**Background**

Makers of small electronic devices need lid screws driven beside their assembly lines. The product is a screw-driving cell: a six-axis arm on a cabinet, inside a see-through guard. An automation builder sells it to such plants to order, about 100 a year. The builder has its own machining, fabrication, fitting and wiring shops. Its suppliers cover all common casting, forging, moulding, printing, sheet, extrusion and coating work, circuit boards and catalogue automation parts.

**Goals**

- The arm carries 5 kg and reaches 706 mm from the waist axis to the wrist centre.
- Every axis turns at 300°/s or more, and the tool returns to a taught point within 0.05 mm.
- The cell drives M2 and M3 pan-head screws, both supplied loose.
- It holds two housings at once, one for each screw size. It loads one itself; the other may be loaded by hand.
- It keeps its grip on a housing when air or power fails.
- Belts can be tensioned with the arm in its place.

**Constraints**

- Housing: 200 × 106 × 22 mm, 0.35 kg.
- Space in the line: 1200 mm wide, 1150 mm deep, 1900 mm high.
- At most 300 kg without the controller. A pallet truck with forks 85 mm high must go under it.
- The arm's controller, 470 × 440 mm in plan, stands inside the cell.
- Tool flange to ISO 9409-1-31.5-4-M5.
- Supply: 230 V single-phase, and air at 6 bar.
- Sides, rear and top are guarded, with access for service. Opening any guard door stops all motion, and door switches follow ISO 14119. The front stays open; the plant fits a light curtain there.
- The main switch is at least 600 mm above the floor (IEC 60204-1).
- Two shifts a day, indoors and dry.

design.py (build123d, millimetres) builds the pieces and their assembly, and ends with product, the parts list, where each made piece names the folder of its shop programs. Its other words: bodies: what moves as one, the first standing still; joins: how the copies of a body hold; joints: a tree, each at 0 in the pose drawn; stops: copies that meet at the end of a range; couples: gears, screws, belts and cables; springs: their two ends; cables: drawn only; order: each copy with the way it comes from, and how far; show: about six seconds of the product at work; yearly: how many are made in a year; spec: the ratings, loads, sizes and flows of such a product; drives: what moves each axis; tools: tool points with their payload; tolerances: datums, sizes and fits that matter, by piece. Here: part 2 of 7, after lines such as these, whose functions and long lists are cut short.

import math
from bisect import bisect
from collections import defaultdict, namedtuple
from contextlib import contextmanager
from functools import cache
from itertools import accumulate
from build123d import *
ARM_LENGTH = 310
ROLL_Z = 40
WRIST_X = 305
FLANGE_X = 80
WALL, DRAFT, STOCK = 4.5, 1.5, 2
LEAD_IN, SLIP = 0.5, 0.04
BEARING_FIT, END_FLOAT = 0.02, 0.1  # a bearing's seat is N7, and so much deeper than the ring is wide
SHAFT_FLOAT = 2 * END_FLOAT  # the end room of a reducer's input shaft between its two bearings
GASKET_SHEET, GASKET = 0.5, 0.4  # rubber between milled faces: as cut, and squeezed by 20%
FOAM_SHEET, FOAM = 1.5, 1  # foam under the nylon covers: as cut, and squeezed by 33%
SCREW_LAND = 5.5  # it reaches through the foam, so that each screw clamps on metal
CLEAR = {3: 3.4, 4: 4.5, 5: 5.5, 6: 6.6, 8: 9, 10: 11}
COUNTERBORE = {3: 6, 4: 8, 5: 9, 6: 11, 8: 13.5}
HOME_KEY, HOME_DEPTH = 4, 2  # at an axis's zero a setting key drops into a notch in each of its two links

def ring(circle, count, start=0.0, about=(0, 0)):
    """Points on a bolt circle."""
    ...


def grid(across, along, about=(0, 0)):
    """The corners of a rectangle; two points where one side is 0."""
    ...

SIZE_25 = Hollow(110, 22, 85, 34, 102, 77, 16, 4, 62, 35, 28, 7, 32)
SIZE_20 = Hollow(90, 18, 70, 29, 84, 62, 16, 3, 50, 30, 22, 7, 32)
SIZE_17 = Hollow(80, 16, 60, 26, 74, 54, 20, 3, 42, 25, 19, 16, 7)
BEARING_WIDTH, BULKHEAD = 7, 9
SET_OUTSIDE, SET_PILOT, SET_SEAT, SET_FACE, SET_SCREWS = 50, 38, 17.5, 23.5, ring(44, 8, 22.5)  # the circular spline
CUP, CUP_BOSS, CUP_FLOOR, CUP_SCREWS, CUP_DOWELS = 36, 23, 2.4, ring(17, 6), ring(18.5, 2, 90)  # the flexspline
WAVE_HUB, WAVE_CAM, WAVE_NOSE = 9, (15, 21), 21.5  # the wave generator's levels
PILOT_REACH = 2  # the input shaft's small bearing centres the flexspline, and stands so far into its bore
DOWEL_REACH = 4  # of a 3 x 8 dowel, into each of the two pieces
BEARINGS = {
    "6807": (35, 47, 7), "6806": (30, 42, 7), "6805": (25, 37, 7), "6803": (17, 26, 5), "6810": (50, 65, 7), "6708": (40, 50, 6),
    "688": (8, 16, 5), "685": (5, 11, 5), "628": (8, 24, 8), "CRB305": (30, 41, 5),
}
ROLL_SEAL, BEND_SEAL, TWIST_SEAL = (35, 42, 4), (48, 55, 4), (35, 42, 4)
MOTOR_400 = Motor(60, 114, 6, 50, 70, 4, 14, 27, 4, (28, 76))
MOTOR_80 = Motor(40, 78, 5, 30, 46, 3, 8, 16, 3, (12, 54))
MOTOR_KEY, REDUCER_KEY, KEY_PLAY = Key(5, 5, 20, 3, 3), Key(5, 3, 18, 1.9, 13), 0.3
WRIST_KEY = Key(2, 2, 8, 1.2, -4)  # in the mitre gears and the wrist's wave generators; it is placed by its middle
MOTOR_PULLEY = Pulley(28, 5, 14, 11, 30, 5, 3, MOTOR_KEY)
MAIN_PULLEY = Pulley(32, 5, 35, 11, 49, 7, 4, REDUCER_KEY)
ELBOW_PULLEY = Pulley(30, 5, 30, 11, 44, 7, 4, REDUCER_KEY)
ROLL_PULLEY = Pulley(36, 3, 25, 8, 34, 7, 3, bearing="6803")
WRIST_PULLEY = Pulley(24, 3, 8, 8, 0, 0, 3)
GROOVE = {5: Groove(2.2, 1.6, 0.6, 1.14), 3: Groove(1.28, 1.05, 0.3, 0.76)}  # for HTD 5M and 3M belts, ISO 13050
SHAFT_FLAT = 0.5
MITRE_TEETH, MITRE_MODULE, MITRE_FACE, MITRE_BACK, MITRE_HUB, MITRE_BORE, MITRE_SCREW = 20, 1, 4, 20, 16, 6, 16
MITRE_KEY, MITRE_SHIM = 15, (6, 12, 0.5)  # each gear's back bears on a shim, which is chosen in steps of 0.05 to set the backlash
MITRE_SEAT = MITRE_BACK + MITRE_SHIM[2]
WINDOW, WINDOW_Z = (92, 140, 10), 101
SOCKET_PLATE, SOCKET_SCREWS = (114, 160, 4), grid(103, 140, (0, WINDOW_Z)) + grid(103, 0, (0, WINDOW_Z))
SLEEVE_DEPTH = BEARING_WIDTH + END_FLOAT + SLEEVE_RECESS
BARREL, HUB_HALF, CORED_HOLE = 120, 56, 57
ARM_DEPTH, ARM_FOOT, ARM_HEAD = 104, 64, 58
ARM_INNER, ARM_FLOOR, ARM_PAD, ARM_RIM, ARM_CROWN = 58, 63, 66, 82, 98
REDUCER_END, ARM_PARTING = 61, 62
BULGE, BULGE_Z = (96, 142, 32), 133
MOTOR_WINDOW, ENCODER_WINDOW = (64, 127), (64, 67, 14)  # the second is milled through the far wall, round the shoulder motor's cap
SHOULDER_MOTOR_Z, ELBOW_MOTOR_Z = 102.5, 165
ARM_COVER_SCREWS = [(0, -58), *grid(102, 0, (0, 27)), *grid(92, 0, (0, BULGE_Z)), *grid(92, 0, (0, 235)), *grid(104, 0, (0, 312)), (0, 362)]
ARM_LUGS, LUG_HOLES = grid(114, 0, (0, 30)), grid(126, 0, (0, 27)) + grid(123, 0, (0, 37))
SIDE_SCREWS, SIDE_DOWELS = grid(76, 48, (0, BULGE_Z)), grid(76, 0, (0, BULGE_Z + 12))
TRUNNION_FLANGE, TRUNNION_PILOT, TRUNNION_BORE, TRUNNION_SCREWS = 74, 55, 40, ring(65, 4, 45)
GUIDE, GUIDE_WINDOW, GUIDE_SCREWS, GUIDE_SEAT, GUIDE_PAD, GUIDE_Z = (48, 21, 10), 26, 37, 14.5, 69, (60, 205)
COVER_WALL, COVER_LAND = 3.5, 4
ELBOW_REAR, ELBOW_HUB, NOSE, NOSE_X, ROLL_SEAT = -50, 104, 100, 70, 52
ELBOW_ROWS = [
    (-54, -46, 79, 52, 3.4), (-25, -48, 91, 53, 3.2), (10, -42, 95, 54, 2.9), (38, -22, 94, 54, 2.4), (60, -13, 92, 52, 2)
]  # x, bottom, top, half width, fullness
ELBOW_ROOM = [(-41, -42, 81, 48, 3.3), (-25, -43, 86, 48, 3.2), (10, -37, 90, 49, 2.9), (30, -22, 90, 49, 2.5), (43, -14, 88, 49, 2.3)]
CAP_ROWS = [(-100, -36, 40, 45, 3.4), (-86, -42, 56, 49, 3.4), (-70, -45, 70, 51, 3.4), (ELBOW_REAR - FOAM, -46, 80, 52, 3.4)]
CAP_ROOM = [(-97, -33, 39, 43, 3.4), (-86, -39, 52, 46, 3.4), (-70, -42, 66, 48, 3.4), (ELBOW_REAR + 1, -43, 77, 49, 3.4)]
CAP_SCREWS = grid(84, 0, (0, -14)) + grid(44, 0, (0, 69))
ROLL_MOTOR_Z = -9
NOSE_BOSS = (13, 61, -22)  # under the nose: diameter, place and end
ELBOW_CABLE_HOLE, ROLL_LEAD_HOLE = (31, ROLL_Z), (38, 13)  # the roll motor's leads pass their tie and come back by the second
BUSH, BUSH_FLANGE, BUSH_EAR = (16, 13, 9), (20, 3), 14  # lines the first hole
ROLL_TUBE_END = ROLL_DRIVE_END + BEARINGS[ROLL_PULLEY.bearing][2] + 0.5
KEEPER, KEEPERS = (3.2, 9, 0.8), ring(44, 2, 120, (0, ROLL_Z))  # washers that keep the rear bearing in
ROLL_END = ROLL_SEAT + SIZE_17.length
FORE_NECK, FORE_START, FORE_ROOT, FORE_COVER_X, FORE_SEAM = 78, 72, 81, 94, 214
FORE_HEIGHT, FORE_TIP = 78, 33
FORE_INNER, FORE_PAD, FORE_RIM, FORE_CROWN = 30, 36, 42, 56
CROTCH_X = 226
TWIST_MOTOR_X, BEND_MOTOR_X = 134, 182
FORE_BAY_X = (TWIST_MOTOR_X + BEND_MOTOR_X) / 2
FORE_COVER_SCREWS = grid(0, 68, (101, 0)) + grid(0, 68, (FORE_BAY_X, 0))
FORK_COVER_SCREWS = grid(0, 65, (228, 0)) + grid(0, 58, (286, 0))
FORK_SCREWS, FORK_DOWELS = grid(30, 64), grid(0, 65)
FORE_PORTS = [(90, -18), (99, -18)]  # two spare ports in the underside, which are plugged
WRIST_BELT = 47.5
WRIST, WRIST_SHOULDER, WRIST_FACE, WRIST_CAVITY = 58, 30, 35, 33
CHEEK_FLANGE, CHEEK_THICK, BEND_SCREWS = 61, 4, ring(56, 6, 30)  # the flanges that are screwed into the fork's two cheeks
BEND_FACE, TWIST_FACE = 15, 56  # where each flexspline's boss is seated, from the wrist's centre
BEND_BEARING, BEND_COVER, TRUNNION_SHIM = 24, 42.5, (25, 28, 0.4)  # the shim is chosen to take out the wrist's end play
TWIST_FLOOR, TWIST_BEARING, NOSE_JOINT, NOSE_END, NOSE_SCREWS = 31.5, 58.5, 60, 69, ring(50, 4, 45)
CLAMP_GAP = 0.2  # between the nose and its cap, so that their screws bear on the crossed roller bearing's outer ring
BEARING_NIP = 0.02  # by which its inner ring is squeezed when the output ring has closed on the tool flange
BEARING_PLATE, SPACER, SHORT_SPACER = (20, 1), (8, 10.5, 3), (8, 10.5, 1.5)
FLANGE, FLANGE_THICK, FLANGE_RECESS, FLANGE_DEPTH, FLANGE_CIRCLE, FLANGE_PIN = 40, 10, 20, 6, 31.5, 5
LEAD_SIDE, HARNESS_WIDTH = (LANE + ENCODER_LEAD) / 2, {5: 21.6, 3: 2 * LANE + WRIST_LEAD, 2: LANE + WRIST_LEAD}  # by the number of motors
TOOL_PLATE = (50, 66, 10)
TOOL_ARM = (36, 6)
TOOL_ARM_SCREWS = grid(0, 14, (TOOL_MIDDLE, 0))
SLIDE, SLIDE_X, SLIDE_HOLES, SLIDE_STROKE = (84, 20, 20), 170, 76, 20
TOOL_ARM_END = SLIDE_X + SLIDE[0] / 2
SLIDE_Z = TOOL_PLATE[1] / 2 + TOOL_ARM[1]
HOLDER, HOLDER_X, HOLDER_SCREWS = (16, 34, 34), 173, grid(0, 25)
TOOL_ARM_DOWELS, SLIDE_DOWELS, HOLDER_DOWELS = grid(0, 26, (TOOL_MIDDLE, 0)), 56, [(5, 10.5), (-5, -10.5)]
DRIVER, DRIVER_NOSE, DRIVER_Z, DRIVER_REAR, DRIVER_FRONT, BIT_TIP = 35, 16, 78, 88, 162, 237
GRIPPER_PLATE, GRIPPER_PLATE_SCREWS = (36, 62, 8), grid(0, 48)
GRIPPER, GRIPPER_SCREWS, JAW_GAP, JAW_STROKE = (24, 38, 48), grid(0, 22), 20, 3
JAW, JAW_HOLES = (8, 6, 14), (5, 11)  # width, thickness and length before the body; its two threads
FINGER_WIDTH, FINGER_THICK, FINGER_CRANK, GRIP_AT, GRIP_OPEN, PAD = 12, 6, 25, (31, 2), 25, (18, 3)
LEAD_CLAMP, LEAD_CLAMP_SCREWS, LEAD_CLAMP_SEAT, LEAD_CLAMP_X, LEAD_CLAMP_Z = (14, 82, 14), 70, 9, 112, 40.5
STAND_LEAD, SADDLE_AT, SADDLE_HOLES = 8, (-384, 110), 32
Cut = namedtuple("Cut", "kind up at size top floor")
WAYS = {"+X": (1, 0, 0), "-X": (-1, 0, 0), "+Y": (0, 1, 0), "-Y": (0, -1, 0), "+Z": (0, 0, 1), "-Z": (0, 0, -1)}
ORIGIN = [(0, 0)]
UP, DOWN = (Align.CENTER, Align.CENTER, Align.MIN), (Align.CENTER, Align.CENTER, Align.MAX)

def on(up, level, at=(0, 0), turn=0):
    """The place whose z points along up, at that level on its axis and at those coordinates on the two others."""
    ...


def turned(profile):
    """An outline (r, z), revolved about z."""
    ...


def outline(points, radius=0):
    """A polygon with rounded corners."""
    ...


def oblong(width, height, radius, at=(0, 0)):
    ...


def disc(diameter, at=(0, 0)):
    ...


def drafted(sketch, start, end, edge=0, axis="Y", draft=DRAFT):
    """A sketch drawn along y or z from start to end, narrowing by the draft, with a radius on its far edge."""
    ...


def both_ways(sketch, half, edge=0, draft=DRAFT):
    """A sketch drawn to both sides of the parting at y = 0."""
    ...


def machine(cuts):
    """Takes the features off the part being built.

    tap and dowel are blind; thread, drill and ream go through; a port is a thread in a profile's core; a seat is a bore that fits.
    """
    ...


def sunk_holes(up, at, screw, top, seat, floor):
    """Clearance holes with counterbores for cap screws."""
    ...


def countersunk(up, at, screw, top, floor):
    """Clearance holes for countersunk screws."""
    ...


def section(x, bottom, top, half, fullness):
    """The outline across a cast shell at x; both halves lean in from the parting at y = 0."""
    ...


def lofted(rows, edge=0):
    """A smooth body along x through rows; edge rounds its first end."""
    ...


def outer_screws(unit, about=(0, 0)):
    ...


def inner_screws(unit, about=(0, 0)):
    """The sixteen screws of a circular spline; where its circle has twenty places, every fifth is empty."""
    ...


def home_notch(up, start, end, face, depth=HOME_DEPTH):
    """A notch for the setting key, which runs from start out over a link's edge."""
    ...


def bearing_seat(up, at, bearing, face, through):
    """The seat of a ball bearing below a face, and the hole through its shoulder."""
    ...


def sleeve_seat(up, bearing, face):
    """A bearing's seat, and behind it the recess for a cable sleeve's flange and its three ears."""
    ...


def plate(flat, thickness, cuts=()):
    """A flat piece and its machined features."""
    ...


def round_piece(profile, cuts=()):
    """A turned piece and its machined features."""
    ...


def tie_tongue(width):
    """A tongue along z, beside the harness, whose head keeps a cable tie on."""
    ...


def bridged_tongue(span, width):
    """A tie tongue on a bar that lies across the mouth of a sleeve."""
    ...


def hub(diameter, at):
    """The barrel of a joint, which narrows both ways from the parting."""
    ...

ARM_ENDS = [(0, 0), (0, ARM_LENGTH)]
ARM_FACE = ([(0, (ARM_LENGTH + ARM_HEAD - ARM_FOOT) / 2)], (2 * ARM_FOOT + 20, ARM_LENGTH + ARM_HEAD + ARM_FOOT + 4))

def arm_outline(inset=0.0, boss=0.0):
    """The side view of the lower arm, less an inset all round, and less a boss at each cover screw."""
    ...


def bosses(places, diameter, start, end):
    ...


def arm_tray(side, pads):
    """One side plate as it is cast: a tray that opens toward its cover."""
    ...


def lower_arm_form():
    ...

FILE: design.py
@cache
def lower_arm_room():
    """The motor bay in the bulge"""
    with BuildPart() as part:
        add(
            drafted(
                oblong(BULGE[0] - 2 * WALL, BULGE[1] - 2 * WALL, BULGE[2] - WALL, (0, BULGE_Z)), 1 - ARM_INNER, ARM_INNER - BULKHEAD, 3,
                draft=1.1
            )
        )
        add(drafted(oblong(MOTOR_WINDOW[0] - 8, MOTOR_WINDOW[1] - 7, 20, (0, BULGE_Z)), -ARM_PAD - STOCK, ARM_INNER + STOCK, draft=0))
    return part.part


def lower_arm_cuts():
    floor = -REDUCER_END - BULKHEAD
    cuts = [Cut("face", "-Y", *ARM_FACE, -ARM_RIM - STOCK, -ARM_RIM), Cut("tap", "-Y", ARM_COVER_SCREWS, 4, -ARM_RIM, 10 - ARM_RIM)]
    motors = [(0, SHOULDER_MOTOR_Z), (0, ELBOW_MOTOR_Z)]
    middle = [(0, (SHOULDER_MOTOR_Z + ELBOW_MOTOR_Z) / 2)]
    cuts += [
        Cut("pocket", "-Y", motors, (89, 48, 5), -ARM_PAD - STOCK, -ARM_PAD),
        Cut("pocket", "-Y", middle, (*MOTOR_WINDOW, 7), -ARM_PAD - STOCK, 3 - ARM_INNER),
        Cut("tap", "-Y", [at for motor in motors for at in grid(*MOTOR_400.ears[::-1], motor)], 4, -ARM_PAD, 11 - ARM_PAD),
        Cut("face", "+Y", [(0, BULGE_Z)], (BULGE[0] + 2, BULGE[1] + 2), ARM_INNER + STOCK, ARM_INNER),
        Cut("pocket", "+Y", motors[:1], ENCODER_WINDOW, ARM_INNER, ARM_INNER - BULKHEAD - 5),
        Cut("tap", "+Y", SIDE_SCREWS, 5, ARM_INNER, ARM_INNER - 11),
        Cut("dowel", "+Y", SIDE_DOWELS, 4, ARM_INNER, ARM_INNER - 6),
    ]
    for at, unit, bearing in zip(ARM_ENDS, (SIZE_25, SIZE_20), ("6807", "6806")):
        cuts += [
            Cut("bore", "-Y", [at], unit.body + 9, floor - STOCK, floor),
            Cut("seat", "+Y", [at], unit.body, -ARM_INNER, -REDUCER_END),
            *bearing_seat("+Y", at, bearing, -REDUCER_END, floor - 1),
            Cut("drill", "-Y", inner_screws(unit, at), CLEAR[unit.screw], floor, -REDUCER_END),
        ]
    return cuts


def make_lower_arm():
    with BuildPart() as part:
        add(lower_arm_form())
        add(lower_arm_room(), mode=Mode.SUBTRACT)
        machine(lower_arm_cuts())
    return part.part


@cache
def side_plate_form():
    pads = [(disc(TRUNNION_FLANGE + 4, at), ARM_PAD + STOCK) for at in ARM_ENDS] + [(disc(13, at), ARM_FLOOR + STOCK) for at in SIDE_SCREWS]
    pads += [(oblong(GUIDE[0] + 4, GUIDE[2] + 4, 4, (0, z)), GUIDE_PAD + STOCK) for z in GUIDE_Z]
    with BuildPart() as part:
        add(arm_tray(1, pads))
        add(drafted(arm_outline(3), ARM_INNER + 1, ARM_INNER - STOCK, draft=3))
        for window in (oblong(44, 100, 16, (0, BULGE_Z)), *(disc(TRUNNION_PILOT - 2 * STOCK - 1, at) for at in ARM_ENDS)):
            add([drafted(window, ARM_PARTING, end, draft=-3) for end in (ARM_PAD + STOCK + 1, ARM_INNER - STOCK - 1)], mode=Mode.SUBTRACT)
    return part.part


def side_plate_cuts():
    return [
        Cut("face", "-Y", *ARM_FACE, ARM_INNER - STOCK, ARM_INNER),
        home_notch("-Y", (BARREL / 2 - 6, 0), (ARM_FOOT + 3, 0), ARM_INNER),
        home_notch("-Y", (ELBOW_HUB / 2 - 6, ARM_LENGTH), (ARM_HEAD + 3, ARM_LENGTH), ARM_INNER),
        Cut("face", "+Y", *ARM_FACE, ARM_RIM + STOCK, ARM_RIM),
        Cut("bore", "+Y", ARM_ENDS, TRUNNION_FLANGE + 5, ARM_PAD + STOCK, ARM_PAD),
        Cut("seat", "+Y", ARM_ENDS, TRUNNION_PILOT, ARM_PAD, ARM_INNER - 0.5),
        Cut("thread", "+Y", [(x + u, z + v) for x, z in ARM_ENDS for u, v in TRUNNION_SCREWS], 4, ARM_PAD, ARM_INNER),
        Cut("bore", "+Y", SIDE_SCREWS, 10, ARM_FLOOR + STOCK, ARM_FLOOR),
        Cut("drill", "+Y", SIDE_SCREWS, CLEAR[5], ARM_FLOOR, ARM_INNER),
        Cut("ream", "+Y", SIDE_DOWELS, 4, ARM_FLOOR, ARM_INNER),
        Cut("tap", "+Y", ARM_COVER_SCREWS, 4, ARM_RIM, ARM_RIM - 10),
        Cut("tap", "+Y", LUG_HOLES, 3, ARM_RIM, ARM_RIM - 7),
        Cut("pocket", "+Y", [(0, z) for z in GUIDE_Z], (GUIDE[0] + 10, GUIDE[2] + 10, 6), GUIDE_PAD + STOCK, GUIDE_PAD),
        Cut("tap", "+Y", [at for z in GUIDE_Z for at in grid(GUIDE_SCREWS, 0, (0, z))], 3, GUIDE_PAD, GUIDE_PAD - 7),
    ]


def make_side_plate():
    with BuildPart() as part:
        add(side_plate_form())
        machine(side_plate_cuts())
    return part.part


GUIDE_TONGUE = Plane((0, GUIDE[2] / 2, ARM_RIM - GUIDE_PAD), (-1, 0, 0), (0, 1, 0)).location


def make_harness_guide():
    """A bridge over the harness, with a tie tongue on its bar."""
    width, height, thick = GUIDE
    with BuildPart() as part:
        with BuildSketch(Plane.XZ):
            Rectangle(width, height, align=(Align.CENTER, Align.MIN))
            RectangleRounded(GUIDE_WINDOW, 2 * (ARM_RIM - GUIDE_PAD + LEAD_SIDE), 2, mode=Mode.SUBTRACT)
        extrude(amount=thick / 2, both=True)
        with Locations(GUIDE_TONGUE):
            add(tie_tongue(HARNESS_WIDTH[5]))
        machine(sunk_holes("+Z", grid(GUIDE_SCREWS, 0), 3, height, GUIDE_SEAT, 0))
    return part.part


ARM_COVER_FACE = ARM_RIM + GASKET


@cache
def arm_cover_form():
    return drafted(arm_outline(), ARM_COVER_FACE - STOCK, ARM_CROWN, 13, draft=3)


@cache
def arm_cover_room():
    rim = ARM_COVER_FACE - STOCK
    with BuildPart() as part:
        add(drafted(arm_outline(COVER_WALL), rim, ARM_CROWN - COVER_WALL, 10, draft=3))
        add(bosses(ARM_COVER_SCREWS, 22, ARM_CROWN, rim - 1), mode=Mode.SUBTRACT)
    return part.part


def arm_cover_cuts():
    seat = ARM_COVER_FACE + COVER_LAND
    return [
        Cut("face", "-Y", *ARM_FACE, ARM_COVER_FACE - STOCK, ARM_COVER_FACE),
        Cut("bore", "+Y", ARM_COVER_SCREWS, 15, ARM_CROWN, seat),
        Cut("drill", "+Y", ARM_COVER_SCREWS, CLEAR[4], seat, ARM_COVER_FACE),
    ]


def make_arm_cover():
    with BuildPart() as part:
        add(arm_cover_form())
        add(arm_cover_room(), mode=Mode.SUBTRACT)
        machine(arm_cover_cuts())
    return part.part


def gasket_flat(outer, inner, screws, hole):
    with BuildSketch() as sketch:
        add(outer)
        add(inner, mode=Mode.SUBTRACT)
        with Locations(*screws):
            Circle(hole / 2, mode=Mode.SUBTRACT)
    return sketch.sketch


def make_arm_gasket():
    return plate(gasket_flat(arm_outline(0.2), arm_outline(WALL, 5.5), ARM_COVER_SCREWS, CLEAR[4]), GASKET_SHEET)


def make_socket_gasket():
    return plate(gasket_flat(oblong(*SOCKET_PLATE[:2], 5, (0, WINDOW_Z)), oblong(*WINDOW, (0, WINDOW_Z)), SOCKET_SCREWS, CLEAR[4]), GASKET_SHEET)


def trunnion_profile():
    """The bearing centres it before its screws are tightened, and floats on it, so that the reducer alone locates the joint."""
    journal, pilot, bore = (BEARINGS["6810"][0] - BEARING_FIT) / 2, TRUNNION_PILOT / 2 - 0.25, TRUNNION_BORE / 2
    deep, tip = ARM_PAD - HUB_HALF - 0.3, ARM_PAD - HUB_HALF + BEARING_WIDTH
    return [
        (bore, -4, 1.5), (TRUNNION_FLANGE / 2, -4, LEAD_IN), (TRUNNION_FLANGE / 2, 0), (pilot, 0), (pilot, deep, LEAD_IN), (journal, deep),
        (journal, tip, LEAD_IN), (bore, tip, 1.5)
    ]


TRUNNION_CUTS = [Cut("drill", "-Z", TRUNNION_SCREWS, CLEAR[4], -4, 0)]


def make_trunnion():
    return round_piece(trunnion_profile(), TRUNNION_CUTS)


# ================================================================ Elbow housing
ROLL, BUSH_SCREW = (0, ROLL_Z), (ELBOW_CABLE_HOLE[0], ROLL_Z + BUSH_EAR)
ELBOW_SEAT = SIZE_20.length - REDUCER_END
ROLL_SEAL_FLOOR = ROLL_SEAT - LEAD_IN - ROLL_SEAL[2]  # a lip seal on the roll tube keeps the reducer's grease in


@cache
def elbow_form():
    rear, front = ELBOW_ROWS[0][0], NOSE_X + 2 * STOCK
    ends = both_ways(oblong(front - rear - 0.2, 3 * NOSE, 5, ((front + rear) / 2, 0)), ARM_PAD)
    with BuildPart() as part:
        add(lofted(ELBOW_ROWS))
        add(hub(ELBOW_HUB, (0, 0)))
        with Locations(on("+X", 0, ROLL)):
            add(turned([(0, ROLL_SEAT), (NOSE / 2, ROLL_SEAT), (NOSE / 2, NOSE_X - 3), (NOSE / 2 - 7, front), (0, front)]))
        with Locations((NOSE_BOSS[1], 0, NOSE_BOSS[2])):
            add(turned([(0, -0.3), (NOSE_BOSS[0] / 2, 0, 2), (NOSE_BOSS[0] / 2, 15), (0, 15)]))
        add(ends, mode=Mode.INTERSECT)
        add(drafted(disc(SIZE_20.flange - 2 * STOCK), -HUB_HALF - STOCK, ELBOW_SEAT - STOCK, 3), mode=Mode.SUBTRACT)
    return part.part


@cache
def elbow_room():
    """The room for the roll motor and the harness"""
    with BuildPart() as part:
        add(lofted(ELBOW_ROOM))
        add(drafted(disc(SIZE_20.flange + 9), -HUB_HALF, ELBOW_SEAT + BULKHEAD, draft=0), mode=Mode.SUBTRACT)
        add(drafted(disc(BEARINGS["6810"][1] + 11), HUB_HALF, HUB_HALF - BULKHEAD - 1, draft=0), mode=Mode.SUBTRACT)
        add(drafted(oblong(50, 40, 3, (6, ROLL_MOTOR_Z - 3)), -22, 30, draft=0))
        add(drafted(disc(CORED_HOLE), 30, HUB_HALF + STOCK, draft=0))
    return part.part


def elbow_cuts():
    motor = (0, ROLL_MOTOR_Z)
    return [
        Cut("face", "-Y", ORIGIN, (ELBOW_HUB + 2, ELBOW_HUB + 2), -HUB_HALF - STOCK, -HUB_HALF),
        Cut("seat", "-Y", ORIGIN, SIZE_20.flange, -HUB_HALF, ELBOW_SEAT),
        *bearing_seat("-Y", (0, 0), "6806", ELBOW_SEAT, ELBOW_SEAT + BULKHEAD + 1),
        Cut("tap", "-Y", outer_screws(SIZE_20), 3, ELBOW_SEAT, ELBOW_SEAT + BULKHEAD + 2.5),
        Cut("face", "+Y", ORIGIN, (ELBOW_HUB + 2, ELBOW_HUB + 2), HUB_HALF + STOCK, HUB_HALF),
        *bearing_seat("+Y", (0, 0), "6810", HUB_HALF, HUB_HALF - BULKHEAD - 2),
        home_notch("+Y", (ELBOW_HUB / 2 - 6, 0), (ELBOW_HUB / 2 + 3, 0), HUB_HALF),
        Cut("face", "-X", [(0, 16)], (2 * HUB_HALF + 8, 136), ELBOW_ROWS[0][0] - 1, ELBOW_REAR),
        Cut("pocket", "-X", [motor], (MOTOR_80.square + 3, MOTOR_80.square + 5, 5), ELBOW_REAR, ELBOW_REAR + BULKHEAD + 1),
        *bearing_seat("-X", ROLL, "6805", ELBOW_REAR, ELBOW_REAR + BULKHEAD + 1),
        Cut("bore", "-X", [ELBOW_CABLE_HOLE], BUSH[0], ELBOW_REAR, ELBOW_REAR + BULKHEAD + 1),
        Cut("bore", "-X", [ROLL_LEAD_HOLE], 12, ELBOW_REAR, ELBOW_REAR + BULKHEAD + 1),
        Cut("tap", "-X", grid(*MOTOR_80.ears[::-1], motor) + KEEPERS + [BUSH_SCREW], 3, ELBOW_REAR, ELBOW_REAR + 6),
        Cut("tap", "-X", CAP_SCREWS, 3, ELBOW_REAR, ELBOW_REAR + 6.5),
        Cut("face", "+X", [ROLL], (NOSE + 2, NOSE + 2), NOSE_X + 2 * STOCK, NOSE_X),
        Cut("seat", "+X", [ROLL], SIZE_17.flange, NOSE_X, ROLL_SEAT),
        Cut("seat", "+X", [ROLL], ROLL_SEAL[1], ROLL_SEAT, ROLL_SEAL_FLOOR),
        Cut("bore", "+X", [ROLL], ROLL_SEAL[1] - 3, ROLL_SEAL_FLOOR, ROLL_SEAT - BULKHEAD - 1),
        home_notch("+X", (2 - SIZE_17.flange / 2, ROLL_Z), (-2 - NOSE / 2, ROLL_Z), NOSE_X),
        Cut("tap", "+X", outer_screws(SIZE_17, ROLL), 3, ROLL_SEAT, ROLL_SEAT - 7),
    ]


def make_elbow_housing():
    with BuildPart() as part:
        add(elbow_form())
        add(elbow_room(), mode=Mode.SUBTRACT)
        machine(elbow_cuts())
    return part.part


def make_elbow_cap():
    face = ELBOW_REAR - FOAM
    with BuildPart() as hollow:
        add(lofted(CAP_ROOM, 7))
        with Locations(*[on("-X", face + 3, at) for at in CAP_SCREWS]):
            Cylinder(6.5, 60, align=UP, mode=Mode.SUBTRACT)
    with BuildPart() as part:
        add(lofted(CAP_ROWS, 10))
        add(hollow.part, mode=Mode.SUBTRACT)
        with Locations(*[on("+X", face, at) for at in CAP_SCREWS]):
            Cylinder(SCREW_LAND / 2, FOAM, align=UP)
        machine([
            Cut("bore", "-X", CAP_SCREWS, 8, face - 60, face - COVER_LAND),
            Cut("drill", "-X", CAP_SCREWS, CLEAR[3], face - COVER_LAND, ELBOW_REAR)
        ])
    return part.part


def make_elbow_gasket():
    _, bottom, top, half, fullness = CAP_ROWS[-1]
    outer, inner = (Plane.YZ.to_local_coords(Face(section(0, bottom + inset, top - inset, half - inset, fullness))) for inset in (0.2, 4.5))
    with BuildSketch() as opening:
        add(inner)
        with Locations(*CAP_SCREWS):
            Circle(7, mode=Mode.SUBTRACT)
    return plate(gasket_flat(outer, opening.sketch, CAP_SCREWS, SCREW_LAND + 0.3), FOAM_SHEET)


def make_harness_bush():
    (outside, bore, length), (flange, thick) = BUSH, BUSH_FLANGE
    with BuildPart() as part:
        with BuildSketch():
            Circle(flange / 2)
            with Locations((0, BUSH_EAR / 2)):
                SlotCenterToCenter(BUSH_EAR, 9, rotation=90)
        extrude(amount=thick)
        add(turned([(0, 0), (0, -length), (outside / 2 - 0.15, -length, LEAD_IN), (outside / 2 - 0.15, 0)]))
        machine([Cut("drill", "+Z", ORIGIN, bore, thick, -length), Cut("drill", "+Z", [(0, BUSH_EAR)], CLEAR[3], thick, 0)])
        with Locations((0, 0, thick)):
            add(bridged_tongue(flange - 5, HARNESS_WIDTH[3]))
    return part.part


def roll_tube_profile():
    """Along the roll axis: the socket on the wave generator, the shoulder and journal of the rear bearing, and the pulley's seat."""
    shaft, bore, land, socket = SIZE_17.shaft / 2, 10, ROLL_SEAL[0] / 2, ROLL_SEAT - SIZE_17.tail
    shoulder = ELBOW_REAR + BEARING_WIDTH + SHAFT_FLOAT
    return [
        (bore, ROLL_TUBE_END, LEAD_IN), (shaft, ROLL_TUBE_END, LEAD_IN), (shaft, shoulder), (14, shoulder), (14, socket - 5), (land, socket - 1.5),
        (land, ROLL_SEAT, LEAD_IN), (shaft, ROLL_SEAT, LEAD_IN), (shaft, socket), (bore, socket),
    ]


ROLL_TUBE_CUTS = [
    Cut("pocket", "+X", [(0, ELBOW_REAR - ROLL_PULLEY.hub_length / 2)], (16, 6, 2.5), SIZE_17.shaft / 2 + 1, SIZE_17.shaft / 2 - SHAFT_FLAT),
    Cut("thread", "+X", [(0, ROLL_SEAT - SIZE_17.tail / 2)], 4, ROLL_SEAL[0] / 2, 11),
]


def make_roll_tube():
    return round_piece(roll_tube_profile(), ROLL_TUBE_CUTS)


# ================================================================ Forearm
WRIST_CENTRE = (WRIST_X, 0)


@cache
def fore_outline(start, inset=0.0, boss=0.0):
    """The side view of the forearm from start to its tip, less an inset all round, and less a boss at each cover screw."""
    high, tip, run = FORE_HEIGHT / 2 - inset, FORE_TIP - inset, WRIST_X - FORE_SEAM
    lean = math.atan2(high, run) - math.asin(tip / math.hypot(high, run))
    x, z = WRIST_X + tip * math.sin(lean), tip * math.cos(lean)
    with BuildSketch() as sketch:
        with BuildLine():
            Polyline((x, z), (FORE_SEAM, high), (start + inset, high), (start + inset, -high), (FORE_SEAM, -high), (x, -z))
            ThreePointArc((x, -z), (WRIST_X + tip, 0), (x, z))
        make_face()
        if start < FORE_SEAM - 20:
            fillet([v for v in sketch.vertices() if abs(v.X - FORE_SEAM) < 1], 400)
        if boss:
            with Locations(*FORE_COVER_SCREWS, *FORK_COVER_SCREWS):
                Circle(boss, mode=Mode.SUBTRACT)
    return sketch.sketch


@cache
def forearm_form():
    end = FORE_SEAM + STOCK + 3
    with BuildPart() as part:
        add(both_ways(oblong(end - FORE_ROOT - 2, FORE_HEIGHT + 1.6, 3, ((end + FORE_ROOT + 2) / 2, 0)), FORE_RIM + STOCK, 0, 1.1))
        add(both_ways(oblong(FORE_COVER_X - FORE_ROOT + 1, FORE_HEIGHT + 3, 5.5, ((FORE_COVER_X + FORE_ROOT - 1) / 2, 0)), FORE_CROWN - 2, 4, 1.1))
        add(both_ways(oblong(LEAD_CLAMP[0] + 6, 10, 1.5, (LEAD_CLAMP_X, LEAD_CLAMP_Z + STOCK - 4.5)), FORE_RIM + STOCK, 0, 1.1))
        with Locations(on("+X", 0)):
            add(turned([(0, FORE_START - 2 * STOCK), (FORE_NECK / 2, FORE_START - STOCK), (FORE_NECK / 2, FORE_ROOT + 3), (0, FORE_ROOT + 3)]))
        for side in (-1, 1):
            add(drafted(oblong(92, 56, 6, (FORE_BAY_X, 0)), side * (FORE_RIM + STOCK), side * (FORE_PAD + STOCK), 2, draft=3), mode=Mode.SUBTRACT)
    return part.part


@cache
def forearm_room():
    """The motor bay, open toward the wrist"""
    rear, front = ROLL_END + BULKHEAD, FORE_SEAM - 13
    with BuildPart() as part:
        with Locations(((rear + front) / 2, 0, 0)):
            Box(front - rear, 2 * FORE_INNER + 1, FORE_HEIGHT - 2 * WALL + 1)
        fillet(part.edges().filter_by(Axis.X), 6)
        with BuildSketch(Plane.YZ.offset(front)):
            RectangleRounded(2 * FORE_INNER - 2, 57, 12)
        extrude(amount=20)
        with Locations(on("+X", rear)):
            Cone(22.5, 20, 4, align=UP, mode=Mode.SUBTRACT)
    return part.part


def forearm_cuts():
    motors = [(TWIST_MOTOR_X, 0), (BEND_MOTOR_X, 0)]
    cuts = [
        Cut("face", "+X", ORIGIN, (2 * FORE_RIM + 8, FORE_HEIGHT + 6), FORE_SEAM + 6, FORE_SEAM),
        Cut("tap", "+X", FORK_SCREWS, 4, FORE_SEAM, FORE_SEAM - 9.5),
        Cut("dowel", "+X", FORK_DOWELS, 4, FORE_SEAM, FORE_SEAM - 6),
        Cut("face", "-X", ORIGIN, (FORE_NECK + 2, FORE_NECK + 2), FORE_START - 3 * STOCK, FORE_START),
        Cut("seat", "-X", ORIGIN, SIZE_17.body, FORE_START, ROLL_END),
        *sleeve_seat("-X", "6805", ROLL_END),
        home_notch("-X", (4 - FORE_NECK / 2, 0), (-4 - FORE_NECK / 2, 0), FORE_START),
        Cut("bore", "-X", ORIGIN, 27, ROLL_END + SLEEVE_DEPTH, ROLL_END + BULKHEAD + 5),
        Cut("drill", "-X", inner_screws(SIZE_17), CLEAR[3], ROLL_END, ROLL_END + BULKHEAD),
        Cut("pocket", "+Z", [(LEAD_CLAMP_X, 0)], (LEAD_CLAMP[0] + 8, 2 * FORE_RIM + 16, 6), LEAD_CLAMP_Z + STOCK + 0.5, LEAD_CLAMP_Z),
        Cut("tap", "+Z", grid(0, LEAD_CLAMP_SCREWS, (LEAD_CLAMP_X, 0)), 4, LEAD_CLAMP_Z, LEAD_CLAMP_Z - 9),
    ]
    for up, side, motor in (("+Y", 1, motors[0]), ("-Y", -1, motors[1])):
        cuts += [
            Cut(
                "pocket", up, [((FORE_COVER_X + FORE_SEAM + 12) / 2, 0)], (FORE_SEAM + 12 - FORE_COVER_X, FORE_HEIGHT + 26, 11),
                side * (FORE_RIM + STOCK), side * FORE_RIM
            ),
            Cut("pocket", up, [(FORE_BAY_X, 0)], (95, MOTOR_80.square + 4, 5), side * FORE_RIM, side * (FORE_INNER - 3)),
            Cut("pocket", up, [motor], (30, 66, 4), side * FORE_RIM, side * FORE_PAD),
            Cut("tap", up, grid(*MOTOR_80.ears, motor), 3, side * FORE_PAD, side * (FORE_INNER - 1)),
            Cut("tap", up, FORE_COVER_SCREWS, 3, side * FORE_RIM, side * (FORE_RIM - 7)),
        ]
    return cuts


FORE_PORT_CUTS = [Cut("thread", "-Z", FORE_PORTS, 4, -FORE_HEIGHT / 2 - 1.5, WALL - FORE_HEIGHT / 2)]


def make_forearm():
    with BuildPart() as part:
        add(forearm_form())
        add(forearm_room(), mode=Mode.SUBTRACT)
        machine(forearm_cuts() + FORE_PORT_CUTS)
    return part.part


@cache
def fork_form():
    rear, tip, wide = FORE_SEAM - STOCK - 1, WRIST_X + FORE_TIP + 5, FORE_RIM + STOCK
    with BuildSketch() as plan:
        with Locations(((rear + tip) / 2, 0)):
            Rectangle(tip - rear, 2 * wide)
        add(oblong(200, 2 * FORE_INNER, 10, (CROTCH_X + 100, 0)), mode=Mode.SUBTRACT)
    with BuildPart() as part:
        for side in (-1, 1):
            add(drafted(plan.sketch, 0, side * (FORE_HEIGHT / 2 + 2), axis="Z", draft=1.1))
        add(drafted(fore_outline(rear - 2), -wide - 1, wide + 1, draft=0), mode=Mode.INTERSECT)
    return part.part


FORK_SEAT = FORE_SEAM + 8


def fork_cuts():
    cuts = []
    for up, side in (("+Y", 1), ("-Y", -1)):
        cuts += [
            Cut("face", up, [(275, 0)], (134, FORE_HEIGHT + 4), side * (FORE_RIM + STOCK), side * FORE_RIM),
            Cut("pocket", up, [(250, 0)], (44, 44, 7), side * FORE_RIM, side * (FORE_PAD - 1)),
            Cut("bore", up, [WRIST_CENTRE], CHEEK_FLANGE + 1, side * FORE_RIM, side * FORE_PAD),
            Cut("seat", up, [WRIST_CENTRE], SET_OUTSIDE, side * FORE_PAD, side * (FORE_INNER - 1)),
            Cut("thread", up, [(WRIST_X + x, z) for x, z in BEND_SCREWS], 3, side * FORE_PAD, side * FORE_INNER),
            Cut("tap", up, FORK_COVER_SCREWS, 3, side * FORE_RIM, side * (FORE_RIM - 7)),
        ]
    return cuts + [
        Cut("face", "-X", ORIGIN, (2 * FORE_RIM + 8, FORE_HEIGHT + 4), FORE_SEAM - STOCK - 1, FORE_SEAM),
        Cut("dowel", "-X", FORK_DOWELS, 4, FORE_SEAM, FORE_SEAM + 5),
        Cut("drill", "-X", FORK_SCREWS, CLEAR[4], FORE_SEAM, CROTCH_X),
        *[Cut("pocket", up, [(FORK_SEAT + 10, 0)], (20, 50, 5), side * FORE_HEIGHT / 2, side * 27) for up, side in (("+Z", 1), ("-Z", -1))],
        home_notch("-Z", (WRIST_X, FORE_INNER + 4), (WRIST_X, FORE_INNER - 4), -FORE_TIP - 1, HOME_DEPTH + 1),
    ]


def make_wrist_fork():
    with BuildPart() as part:
        add(fork_form())
        machine(fork_cuts())
    return part.part


FORE_COVER_FACE = FORE_RIM + FOAM


def crowned(sketch, top, edge):
    """A forearm cover's body: square at the root, with a radius along its other edges."""
    with BuildPart() as part:
        add(drafted(sketch, FORE_COVER_FACE, top, draft=0))
        fillet(part.edges().group_by(Axis.Y)[-1].sort_by(Axis.X)[1:], edge)
    return part.part

def make_forearm_cover():
    screws, seat, start = FORE_COVER_SCREWS + FORK_COVER_SCREWS, FORE_COVER_FACE + COVER_LAND, FORE_COVER_X + 0.5
    with BuildPart() as hollow:
        add(crowned(fore_outline(start, 2.5), FORE_CROWN - 2.5, 5.5))
        with Locations(*[on("+Y", FORE_RIM, at) for at in screws]):
            Cylinder(7, 20, align=UP, mode=Mode.SUBTRACT)
    with BuildPart() as part:
        add(crowned(fore_outline(start), FORE_CROWN, 8))
        add(hollow.part, mode=Mode.SUBTRACT)
        with Locations(*[on("+Y", FORE_RIM, at) for at in screws]):
            Cylinder(SCREW_LAND / 2, FOAM, align=UP)
        scallops = [(x, z + math.copysign(4, z)) for x, z in screws]
        machine([Cut("pocket", "+Y", scallops, (8, 16, 3.9), FORE_CROWN, seat), Cut("drill", "+Y", screws, CLEAR[3], seat, FORE_RIM)])
    return part.part


def make_forearm_gasket():
    start = FORE_COVER_X + 0.5
    return plate(
        gasket_flat(fore_outline(start, 0.2), fore_outline(start, 3, 5), FORE_COVER_SCREWS + FORK_COVER_SCREWS, SCREW_LAND + 0.3),
        FOAM_SHEET
    )


# ================================================================ Wrist
def wrist_outline():
    with BuildSketch() as sketch:
        Circle(WRIST / 2)
        Rectangle(WRIST_FACE, WRIST, align=(Align.MIN, Align.CENTER))
    return sketch.sketch


BEND_OUTPUT = CUP_SCREWS[1:]  # the sixth place lies over the twist gear; five screws and two dowels carry the 29 N m twice over
GEAR_BORE, GEAR_FLOOR = 22, 5.5


def pilot_seat(up, face):
    """The seat of an input shaft's small bearing, under a flexspline's boss."""
    _, outside, width = BEARINGS["685"]
    floor = face - (width - PILOT_REACH) * sum(WAYS[up])
    return [Cut("seat", up, ORIGIN, outside - BEARING_FIT / 2, face, floor), Cut("bore", up, ORIGIN, 8, floor, floor - sum(WAYS[up]))]


def wrist_cuts():
    half, seal, (_, outside, width) = WRIST / 2, BEND_SEAL[2] - WRIST / 2, BEARINGS["628"]
    near, _ = bearing_seat("+Y", (0, 0), "6805", half, 0)
    far = Cut("seat", "-Y", ORIGIN, BEARINGS["6708"][1] - BEARING_FIT, seal, BEARINGS["6708"][2] - BEND_BEARING)
    return [
        near,
        Cut("bore", "+Y", ORIGIN, WRIST_CAVITY, near.floor, 0),
        home_notch("+Y", (0, 4 - half), (0, -4 - half), half),
        Cut("seat", "-Y", ORIGIN, BEND_SEAL[1], -half, seal),
        far,
        Cut("bore", "-Y", ORIGIN, BEARINGS["6708"][1] - 3, far.floor, -BEND_FACE),
        *pilot_seat("-Y", -BEND_FACE),
        Cut("tap", "-Y", BEND_OUTPUT, 4, -BEND_FACE, 9 - BEND_FACE),
        Cut("dowel", "-Y", CUP_DOWELS, 3, -BEND_FACE, 6 - BEND_FACE),
        Cut("spigot", "+X", ORIGIN, (WRIST - 1, 1.5 * WRIST), WRIST_FACE, WRIST_SHOULDER),
        Cut("seat", "+X", ORIGIN, SET_OUTSIDE, WRIST_FACE, TWIST_FLOOR),
        Cut("seat", "+X", ORIGIN, outside - BEARING_FIT, TWIST_FLOOR, TWIST_FLOOR - width),
        Cut("bore", "+X", ORIGIN, GEAR_BORE, TWIST_FLOOR - width, GEAR_FLOOR),
        Cut("tap", "+X", SET_SCREWS, 3, TWIST_FLOOR, TWIST_FLOOR - 6),
    ]


def make_wrist_body():
    with BuildPart() as part:
        with BuildSketch(Plane.XZ):
            add(wrist_outline())
        extrude(amount=WRIST / 2, both=True)
        machine(wrist_cuts())
    return part.part


# The turned pieces of the wrist have their z along their axis, counted from the wrist's centre, but the trunnion's from its flange's inner face.
BEND_SEAT, BEND_LID = BEND_FACE + SET_SEAT, BEND_FACE + SET_FACE
BEND_JOURNAL_CUTS = [Cut("tap", "+Z", SET_SCREWS, 3, BEND_SEAT, BEND_SEAT - 5)]


def bend_journal_profile():
    """It is screwed to the circular spline, and carries the wrist's far bearing and the land of its seal."""
    bore, _, width = BEARINGS["6708"]
    journal, land, pilot, tip = (bore - BEARING_FIT) / 2, BEND_SEAL[0] / 2, (SET_OUTSIDE - SLIP) / 2, BEND_BEARING - width
    inside, recess, relief = CUP / 2 + 0.75, SET_PILOT / 2 + 0.25, BEND_BEARING + 0.4
    return [
        (inside, tip), (journal, tip, 0.3), (journal, BEND_BEARING), (bore / 2 + 1.5, BEND_BEARING), (bore / 2 + 1.5, relief), (land, relief, LEAD_IN),
        (land, FORE_INNER), (pilot, FORE_INNER, LEAD_IN), (pilot, BEND_SEAT), (recess, BEND_SEAT, 0.3), (recess, BEND_SEAT - 2.5),
        (inside, BEND_SEAT - 2.5)
    ]


def make_bend_journal():
    return round_piece(bend_journal_profile(), BEND_JOURNAL_CUTS)


COVER_HUB, COVER_SEAT = BEND_FACE + WAVE_NOSE, BEARINGS["688"][1] - BEARING_FIT / 2


def bend_cover_profile():
    """Its hub holds the bend shaft's outer bearing."""
    bore, rim, top = BEARINGS["688"][1] / 2 - 2, CHEEK_FLANGE / 2, FORE_PAD + CHEEK_THICK
    return [
        (bore, COVER_HUB), (CUP / 2, COVER_HUB), (CUP / 2, FORE_PAD), (rim, FORE_PAD, 0.3), (rim, top), (rim - 1.5, top),
        (rim - 1.5, BEND_COVER, LEAD_IN), (bore, BEND_COVER)
    ]


BEND_COVER_CUTS = [
    Cut("groove", "-Z", ORIGIN, (22, SET_OUTSIDE), FORE_PAD, BEND_LID),
    Cut("seat", "-Z", ORIGIN, COVER_SEAT, COVER_HUB, COVER_HUB + BEARINGS["688"][2]),
    *countersunk("+Z", SET_SCREWS, 3, BEND_COVER, BEND_LID),
    Cut("drill", "-Z", BEND_SCREWS, CLEAR[3], FORE_PAD, FORE_PAD + CHEEK_THICK),
    Cut("bore", "+Z", BEND_SCREWS, COUNTERBORE[3], BEND_COVER, FORE_PAD + CHEEK_THICK),
]


def make_bend_cover():
    return round_piece(bend_cover_profile(), BEND_COVER_CUTS)


CROSS_END, WAVE_KEY = FORE_PAD + MOTOR_80.reach, (WAVE_HUB + WAVE_CAM[1]) / 2
GEAR_SEAT, SHAFT_SEAT = (MITRE_BORE - 0.01) / 2, (WRIST_PULLEY.bore - 0.01) / 2
PULLEY_FLAT = Cut("pocket", "+X", [(0, WRIST_BELT - 0.5)], (12, 5, 2), WRIST_PULLEY.bore / 2 + 1, WRIST_PULLEY.bore / 2 - SHAFT_FLAT)


def keyway(shaft, middle):
    return Cut("keyseat", "+X", [(0, middle)], (WRIST_KEY.width, WRIST_KEY.length), shaft / 2, shaft / 2 - WRIST_KEY.sunk)


def pilot_end(face, toward):
    """An input shaft's end inside its flexspline, as far as the shoulder of the wave generator."""
    bore, _, width = BEARINGS["685"]
    tip, pilot, neck, collar = PILOT_REACH - width, (bore - 0.01) / 2, 3.25, WAVE_HUB - 2
    shoulder = PILOT_REACH + SHAFT_FLOAT
    edge = [(0, tip), (pilot, tip, 0.3), (pilot, shoulder), (neck, shoulder), (neck, collar), (5, collar), (5, WAVE_HUB), (SHAFT_SEAT, WAVE_HUB)]
    return [(r, face + toward * z, *more) for r, z, *more in edge]


BEND_SHAFT_CUTS = [keyway(WRIST_PULLEY.bore, BEND_FACE + WAVE_KEY), PULLEY_FLAT]
TWIST_SHAFT_CUTS = [keyway(WRIST_PULLEY.bore, TWIST_FACE - WAVE_KEY), keyway(MITRE_BORE, MITRE_KEY)]


def bend_shaft_profile():
    return [*pilot_end(BEND_FACE, 1), (SHAFT_SEAT, CROSS_END, LEAD_IN), (0, CROSS_END)]


def make_bend_shaft():
    return round_piece(bend_shaft_profile(), BEND_SHAFT_CUTS)


def twist_shaft_profile():
    return [*pilot_end(TWIST_FACE, -1), (SHAFT_SEAT, MITRE_SEAT + 0.5, 0.3), (GEAR_SEAT, MITRE_SEAT + 0.5), (GEAR_SEAT, 8, 0.3), (0, 8)]


def make_twist_shaft():
    return round_piece(twist_shaft_profile(), TWIST_SHAFT_CUTS)


def make_bearing_plate():
    """It lies under the twist's circular spline and holds the twist shaft's bearing against the thrust of the gears."""
    return plate(pierced(disc(SET_OUTSIDE - 0.4), (ORIGIN, BEARING_PLATE[0]), (SET_SCREWS, CLEAR[3])), BEARING_PLATE[1])


TWIST_SEAT, NOSE_CAP_REAR = TWIST_FACE - SET_SEAT, NOSE_JOINT + CLAMP_GAP
WRIST_NOSE_CUTS = [
    *sunk_holes("+Z", SET_SCREWS, 3, NOSE_JOINT, NOSE_JOINT - 8.5, TWIST_SEAT), Cut("tap", "+Z", NOSE_SCREWS, 3, NOSE_JOINT, NOSE_JOINT - 8)
]
NOSE_CAP_CUTS = [
    *sunk_holes("+Z", NOSE_SCREWS, 3, NOSE_END, NOSE_END - 3.5, NOSE_CAP_REAR), home_notch("+Z", (0, FLANGE / 2 + 3), (0, WRIST / 2 + 3), NOSE_END)
]


def wrist_nose_profile():
    """It is centred on the circular spline, and holds the rear of the crossed roller bearing."""
    skirt, bore, seat, rear = SET_OUTSIDE / 2, SET_PILOT / 2 + 0.25, BEARINGS["CRB305"][1] / 2, WRIST_FACE + 0.3
    return [
        (skirt, rear, LEAD_IN), (WRIST / 2, rear, LEAD_IN), (WRIST / 2, NOSE_JOINT), (seat, NOSE_JOINT, 0.3), (seat, TWIST_BEARING),
        (bore, TWIST_BEARING), (bore, TWIST_SEAT, 0.3), (skirt, TWIST_SEAT)
    ]


def make_wrist_nose():
    return round_piece(wrist_nose_profile(), WRIST_NOSE_CUTS)


def nose_cap_profile():
    _, outside, width = BEARINGS["CRB305"]
    seat, shoulder, seal, floor = (outside - BEARING_FIT) / 2, TWIST_BEARING + width, TWIST_SEAL[1] / 2, NOSE_END - TWIST_SEAL[2]
    return [
        (seat, NOSE_CAP_REAR, 0.3), (WRIST / 2, NOSE_CAP_REAR), (WRIST / 2, NOSE_END, 1), (seal, NOSE_END, 0.3), (seal, floor),
        (outside / 2 - 1.5, floor), (outside / 2 - 1.5, shoulder), (seat, shoulder)
    ]


def make_nose_cap():
    return round_piece(nose_cap_profile(), NOSE_CAP_CUTS)


OUTPUT_END, OUTPUT_JOURNAL, OUTPUT_SHOULDER = TWIST_BEARING + 2.2, (BEARINGS["CRB305"][0] - BEARING_FIT) / 2, BEARINGS["CRB305"][0] / 2 + 1.5
OUTPUT_RING_CUTS = [Cut("drill", "+Z", CUP_SCREWS, CLEAR[4], OUTPUT_END, TWIST_FACE), Cut("ream", "+Z", CUP_DOWELS, 3, OUTPUT_END, TWIST_FACE)]


def output_ring_profile(stock=0):
    """The flexspline's screws draw this ring onto the tool flange; its front face is ground to suit the bearing that the two clamp."""
    seat, relief = pilot_seat("-Z", TWIST_FACE)
    shoulder, front = TWIST_BEARING + BEARING_NIP, OUTPUT_END + stock
    return [
        (seat.size / 2, TWIST_FACE, 0.3), (OUTPUT_SHOULDER, TWIST_FACE, 1), (OUTPUT_SHOULDER, shoulder), (OUTPUT_JOURNAL, shoulder),
        (OUTPUT_JOURNAL, front, 0.3 + stock), (relief.size / 2, front), (relief.size / 2, seat.floor), (seat.size / 2, seat.floor)
    ]


def make_output_ring():
    return round_piece(output_ring_profile(), OUTPUT_RING_CUTS)


FLANGE_REAR = OUTPUT_END
FLANGE_CUTS = [
    Cut("tap", "+Z", ring(FLANGE_CIRCLE, 4, 45), 5, FLANGE_X, FLANGE_X - 7),
    Cut("dowel", "+Z", [(FLANGE_CIRCLE / 2, 0)], FLANGE_PIN, FLANGE_X, FLANGE_X - 7),
    home_notch("+Z", (0, FLANGE / 2 - 3), (0, FLANGE / 2 + 4), FLANGE_X, 2 * HOME_DEPTH),
    Cut("tap", "-Z", CUP_SCREWS, 4, FLANGE_REAR, FLANGE_REAR + 8.5),
    Cut("dowel", "-Z", CUP_DOWELS, 3, FLANGE_REAR, FLANGE_REAR + 5.5),
]


def tool_flange_profile():
    shoulder, land, back = TWIST_BEARING + BEARINGS["CRB305"][2], TWIST_SEAL[0] / 2, FLANGE_X - FLANGE_THICK
    return [
        (0, FLANGE_REAR), (OUTPUT_JOURNAL, FLANGE_REAR, 0.3), (OUTPUT_JOURNAL, shoulder), (OUTPUT_SHOULDER, shoulder), (OUTPUT_SHOULDER, shoulder + 0.5),
        (land, shoulder + 0.5, LEAD_IN), (land, back), (FLANGE / 2, back, LEAD_IN), (FLANGE / 2, FLANGE_X, LEAD_IN),
        (FLANGE_RECESS / 2, FLANGE_X, LEAD_IN), (FLANGE_RECESS / 2, FLANGE_X - FLANGE_DEPTH), (0, FLANGE_X - FLANGE_DEPTH)
    ]


def make_tool_flange():
    return round_piece(tool_flange_profile(), FLANGE_CUTS)


WRIST_TRUNNION_CUTS = [Cut("drill", "-Z", BEND_SCREWS, CLEAR[3], -CHEEK_THICK, 0)]
CROSS_SHOULDER = WRIST / 2 - BEARING_WIDTH


def wrist_trunnion_profile():
    seat, width = (BEARINGS["688"][1] - BEARING_FIT / 2) / 2, BEARINGS["688"][2] + END_FLOAT
    journal, pilot = (BEARINGS["6805"][0] - BEARING_FIT) / 2, SET_OUTSIDE / 2 - 0.05
    cheek, shoulder, tip = FORE_PAD - FORE_INNER, FORE_PAD - WRIST / 2 + END_FLOAT - TRUNNION_SHIM[2], FORE_PAD - CROSS_SHOULDER
    return [
        (seat, -CHEEK_THICK, 0.3), (CHEEK_FLANGE / 2, -CHEEK_THICK, 0.3), (CHEEK_FLANGE / 2, 0), (pilot, 0), (pilot, cheek, LEAD_IN),
        (journal + 1.5, cheek), (journal + 1.5, shoulder), (journal, shoulder), (journal, tip, LEAD_IN), (seat, tip, 0.3), (seat, tip - width),
        (seat - 1, tip - width), (seat - 1, width - CHEEK_THICK), (seat, width - CHEEK_THICK),
    ]


def make_wrist_trunnion():
    return round_piece(wrist_trunnion_profile(), WRIST_TRUNNION_CUTS)


CROSS_SHAFT_CUTS = [keyway(MITRE_BORE, MITRE_KEY), PULLEY_FLAT]


def cross_shaft_profile():
    shoulder = CROSS_SHOULDER + END_FLOAT
    return [
        (0, 8), (GEAR_SEAT, 8, 0.3), (GEAR_SEAT, MITRE_SEAT), (5, MITRE_SEAT), (5, shoulder), (SHAFT_SEAT, shoulder),
        (SHAFT_SEAT, CROSS_END, LEAD_IN), (0, CROSS_END)
    ]


def make_cross_shaft():
    return round_piece(cross_shaft_profile(), CROSS_SHAFT_CUTS)


# ================================================================ Belt drives
def pulley_radius(pulley):
    return (pulley.teeth * pulley.pitch / math.pi - GROOVE[pulley.pitch].undersize) / 2


def pulley_screw_z(pulley):
    return -pulley.hub_length / 2 if pulley.hub else 1 + pulley.width / 2


def pulley_screw_seat(pulley):
    """How far from the axis the set screw bears: on the key, or on the shaft's flat."""
    return pulley.bore / 2 + (pulley.key.height - pulley.key.sunk if pulley.key else -SHAFT_FLAT)


def pulley_profile(pulley):
    """The flange stands on z = 0, the teeth above it and the hub below."""
    r, bore, top, end = pulley_radius(pulley), pulley.bore / 2, 1 + pulley.width, -pulley.hub_length
    rim = [(r + 1.5, 0), (r + 1.5, 1), (r, 1), (r, top)]
    if pulley.bearing:
        _, outside, width = BEARINGS[pulley.bearing]
        seat, floor = (outside - BEARING_FIT) / 2, top - width - END_FLOAT
        hub = [(bore + 1.5, end), (bore + 1.5, end + 0.5), (pulley.hub / 2, end + 0.5), (pulley.hub / 2, 0)]
        return [(bore, end, 0.3), *hub, *rim, (seat, top, 0.3), (seat, floor), (bore, floor)]
    hub = [(pulley.hub / 2, end), (pulley.hub / 2, 0)] if pulley.hub else []
    return [(bore, end, 0.3), *hub, *rim, (bore, top, 0.3)]


def pulley_cuts(pulley):
    return [Cut("thread", "+X", [(0, pulley_screw_z(pulley))], pulley.screw, pulley.hub / 2 or pulley_radius(pulley), pulley.bore / 2 - 1)]


def toothed_pulley(pulley):
    groove, r = GROOVE[pulley.pitch], pulley_radius(pulley)
    with BuildSketch() as teeth:
        Circle(r)
        with PolarLocations(r - groove.depth + groove.root, pulley.teeth):
            Circle(groove.root, mode=Mode.SUBTRACT)
        fillet(teeth.vertices(), groove.tip)
    with BuildPart() as part:
        add(turned(pulley_profile(pulley)))
        with BuildSketch(Plane.XY.offset(1)):
            Circle(r + 1)
            add(teeth.sketch, mode=Mode.SUBTRACT)
        extrude(amount=pulley.width, mode=Mode.SUBTRACT)
        if pulley.key:
            with BuildSketch():
                Rectangle(pulley_screw_seat(pulley) + KEY_PLAY, pulley.key.width, align=(Align.MIN, Align.CENTER))
            extrude(amount=1 + pulley.width, both=True, mode=Mode.SUBTRACT)
        machine(pulley_cuts(pulley))
    return part.part


def make_motor_pulley():
    return toothed_pulley(MOTOR_PULLEY)


def make_main_pulley():
    return toothed_pulley(MAIN_PULLEY)


def make_elbow_pulley():
    return toothed_pulley(ELBOW_PULLEY)


def make_roll_pulley():
    return toothed_pulley(ROLL_PULLEY)


def make_wrist_pulley():
    return toothed_pulley(WRIST_PULLEY)


def motor_plate_flat(motor):
    """Its slots lie along x, the way in which the belt is tensioned."""
    with BuildSketch() as sketch:
        RectangleRounded(motor.square, motor.square, 4)
        RectangleRounded(motor.ears[0] + 3.5 * motor.screw, motor.ears[1] + 3 * motor.screw, 3)
        Circle(motor.pilot / 2 + 0.15, mode=Mode.SUBTRACT)
        with Locations(*grid(*motor.ears)):
            SlotOverall(CLEAR[motor.screw] + 2, CLEAR[motor.screw], mode=Mode.SUBTRACT)
    return sketch.sketch


def motor_plate_cuts(motor):
    return [Cut("thread", "+Z", ring(motor.circle, 4, 45), motor.screw, motor.plate, 0)]


def make_large_motor_plate():
    return plate(motor_plate_flat(MOTOR_400), MOTOR_400.plate, motor_plate_cuts(MOTOR_400))


def make_small_motor_plate():
    return plate(motor_plate_flat(MOTOR_80), MOTOR_80.plate, motor_plate_cuts(MOTOR_80))


# ================================================================ Tool
def block(size, cuts):
    """A milled block that stands on z = 0."""
    with BuildPart() as part:
        Box(*size, align=UP)
        machine(cuts)
    return part.part


TOOL_SPIGOT = 4


def tool_plate_cuts():
    """x of this plate runs from driver to driver."""
    width, length, thick = TOOL_PLATE
    cuts = [
        Cut("spigot", "-Z", ORIGIN, (FLANGE_RECESS - SLIP, 100), -TOOL_SPIGOT, 0),
        Cut("ream", "-Z", [(FLANGE_CIRCLE / 2, 0)], FLANGE_PIN, 0, thick),
        *sunk_holes("+Z", ring(FLANGE_CIRCLE, 4, 45), 5, thick, 4, 0),
        Cut("thread", "+Z", [(z, y) for y, z in GRIPPER_PLATE_SCREWS], 4, thick, 0),
        Cut("tap", "+Y", grid(SADDLE_HOLES, 0, (0, thick / 2)), 4, width / 2, width / 2 - 7.5),
    ]
    for up, side in (("+X", 1), ("-X", -1)):
        cuts += [
            Cut("tap", up, [(y, thick / 2) for _, y in TOOL_ARM_SCREWS], 4, side * length / 2, side * (length / 2 - 10)),
            Cut("dowel", up, [(y, thick / 2) for _, y in TOOL_ARM_DOWELS], 3, side * length / 2, side * (length / 2 - DOWEL_REACH - 0.5)),
        ]
    return cuts


def make_tool_plate():
    with BuildPart() as part:
        with Locations((0, 0, -TOOL_SPIGOT)):
            Box(TOOL_PLATE[1], TOOL_PLATE[0], TOOL_PLATE[2] + TOOL_SPIGOT, align=UP)
        machine(tool_plate_cuts())
    return part.part


TOOL_ARM_CUTS = [
    Cut("drill", "+Z", TOOL_ARM_SCREWS, CLEAR[4], TOOL_ARM[1], 0),
    Cut("thread", "+Z", grid(SLIDE_HOLES, 0, (SLIDE_X, 0)), 3, TOOL_ARM[1], 0),
    Cut("ream", "+Z", TOOL_ARM_DOWELS + grid(SLIDE_DOWELS, 0, (SLIDE_X, 0)), 3, TOOL_ARM[1], 0),
]


def tool_arm_flat():
    return oblong(TOOL_ARM_END - FLANGE_X + 2, TOOL_ARM[0], 3, ((TOOL_ARM_END + FLANGE_X - 2) / 2, 0))


def make_tool_arm():
    return plate(tool_arm_flat(), TOOL_ARM[1], TOOL_ARM_CUTS)


HOLDER_AXIS = DRIVER_Z - SLIDE_Z - SLIDE[2]
HOLDER_CUTS = [
    Cut("seat", "-X", [(0, HOLDER_AXIS)], DRIVER_NOSE, -HOLDER[0] / 2, HOLDER[0] / 2),
    Cut("drill", "+Z", HOLDER_SCREWS, CLEAR[3], HOLDER[2], 0),
    Cut("thread", "+Z", ORIGIN, 4, HOLDER[2], HOLDER_AXIS + DRIVER_NOSE / 2 - 1),
    Cut("dowel", "-Z", HOLDER_DOWELS, 3, 0, DOWEL_REACH + 0.5),
]


def make_driver_holder():
    return block(HOLDER, HOLDER_CUTS)


GRIPPER_PLATE_CUTS = [
    Cut("drill", "-Z", GRIPPER_PLATE_SCREWS, CLEAR[4], 0, GRIPPER_PLATE[2]), *sunk_holes("-Z", GRIPPER_SCREWS, 4, 0, 4.5, GRIPPER_PLATE[2])
]


def make_gripper_plate():
    return block(GRIPPER_PLATE, GRIPPER_PLATE_CUTS)


GRIP = Pos(*GRIP_AT) * Rot(0, 0, FINGER_CRANK)  # the middle of the pads, from the gripper's front: x ahead, y toward the upper screwdriver
JAW_BACK = JAW_GAP / 2 + JAW[1]


def finger_flat(side):
    """The upper (1) or lower (-1) finger: a shank that lies on the back of its jaw, and a cranked tip for the pad."""
    crank = math.radians(FINGER_CRANK)

    def edge(out):
        """Root, knee and tip of the edge that lies so far out from the inner one."""
        level = side * (JAW_BACK + out)
        x, y, _ = (GRIP * Pos(PAD[0] / 2, side * (GRIP_OPEN / 2 + PAD[1] + out))).position
        return [(1, level), (x - (y - level) / math.tan(crank), level), (x, y)]

    inner = edge(0)
    if side > 0:  # the upper pad reaches back to a heel before the jaw's end
        x, y, _ = (GRIP * Pos(-PAD[0] / 2, GRIP_OPEN / 2 + PAD[1])).position
        inner[1:2] = [(JAW[2] + 0.5, JAW_BACK), (x, y)]
    return outline(inner + edge(FINGER_THICK)[::-1])


def finger_cuts(side):
    holes = [(x, FINGER_WIDTH / 2) for x in JAW_HOLES]
    return [Cut("drill", "+Y" if side > 0 else "-Y", holes, CLEAR[3], side * (JAW_BACK + FINGER_THICK), side * JAW_BACK)]


def make_upper_finger():
    return plate(finger_flat(1), FINGER_WIDTH, finger_cuts(1))


def make_lower_finger():
    return plate(finger_flat(-1), FINGER_WIDTH, finger_cuts(-1))


def make_finger_pad():
    return plate(oblong(PAD[0], FINGER_WIDTH, 1), PAD[1])
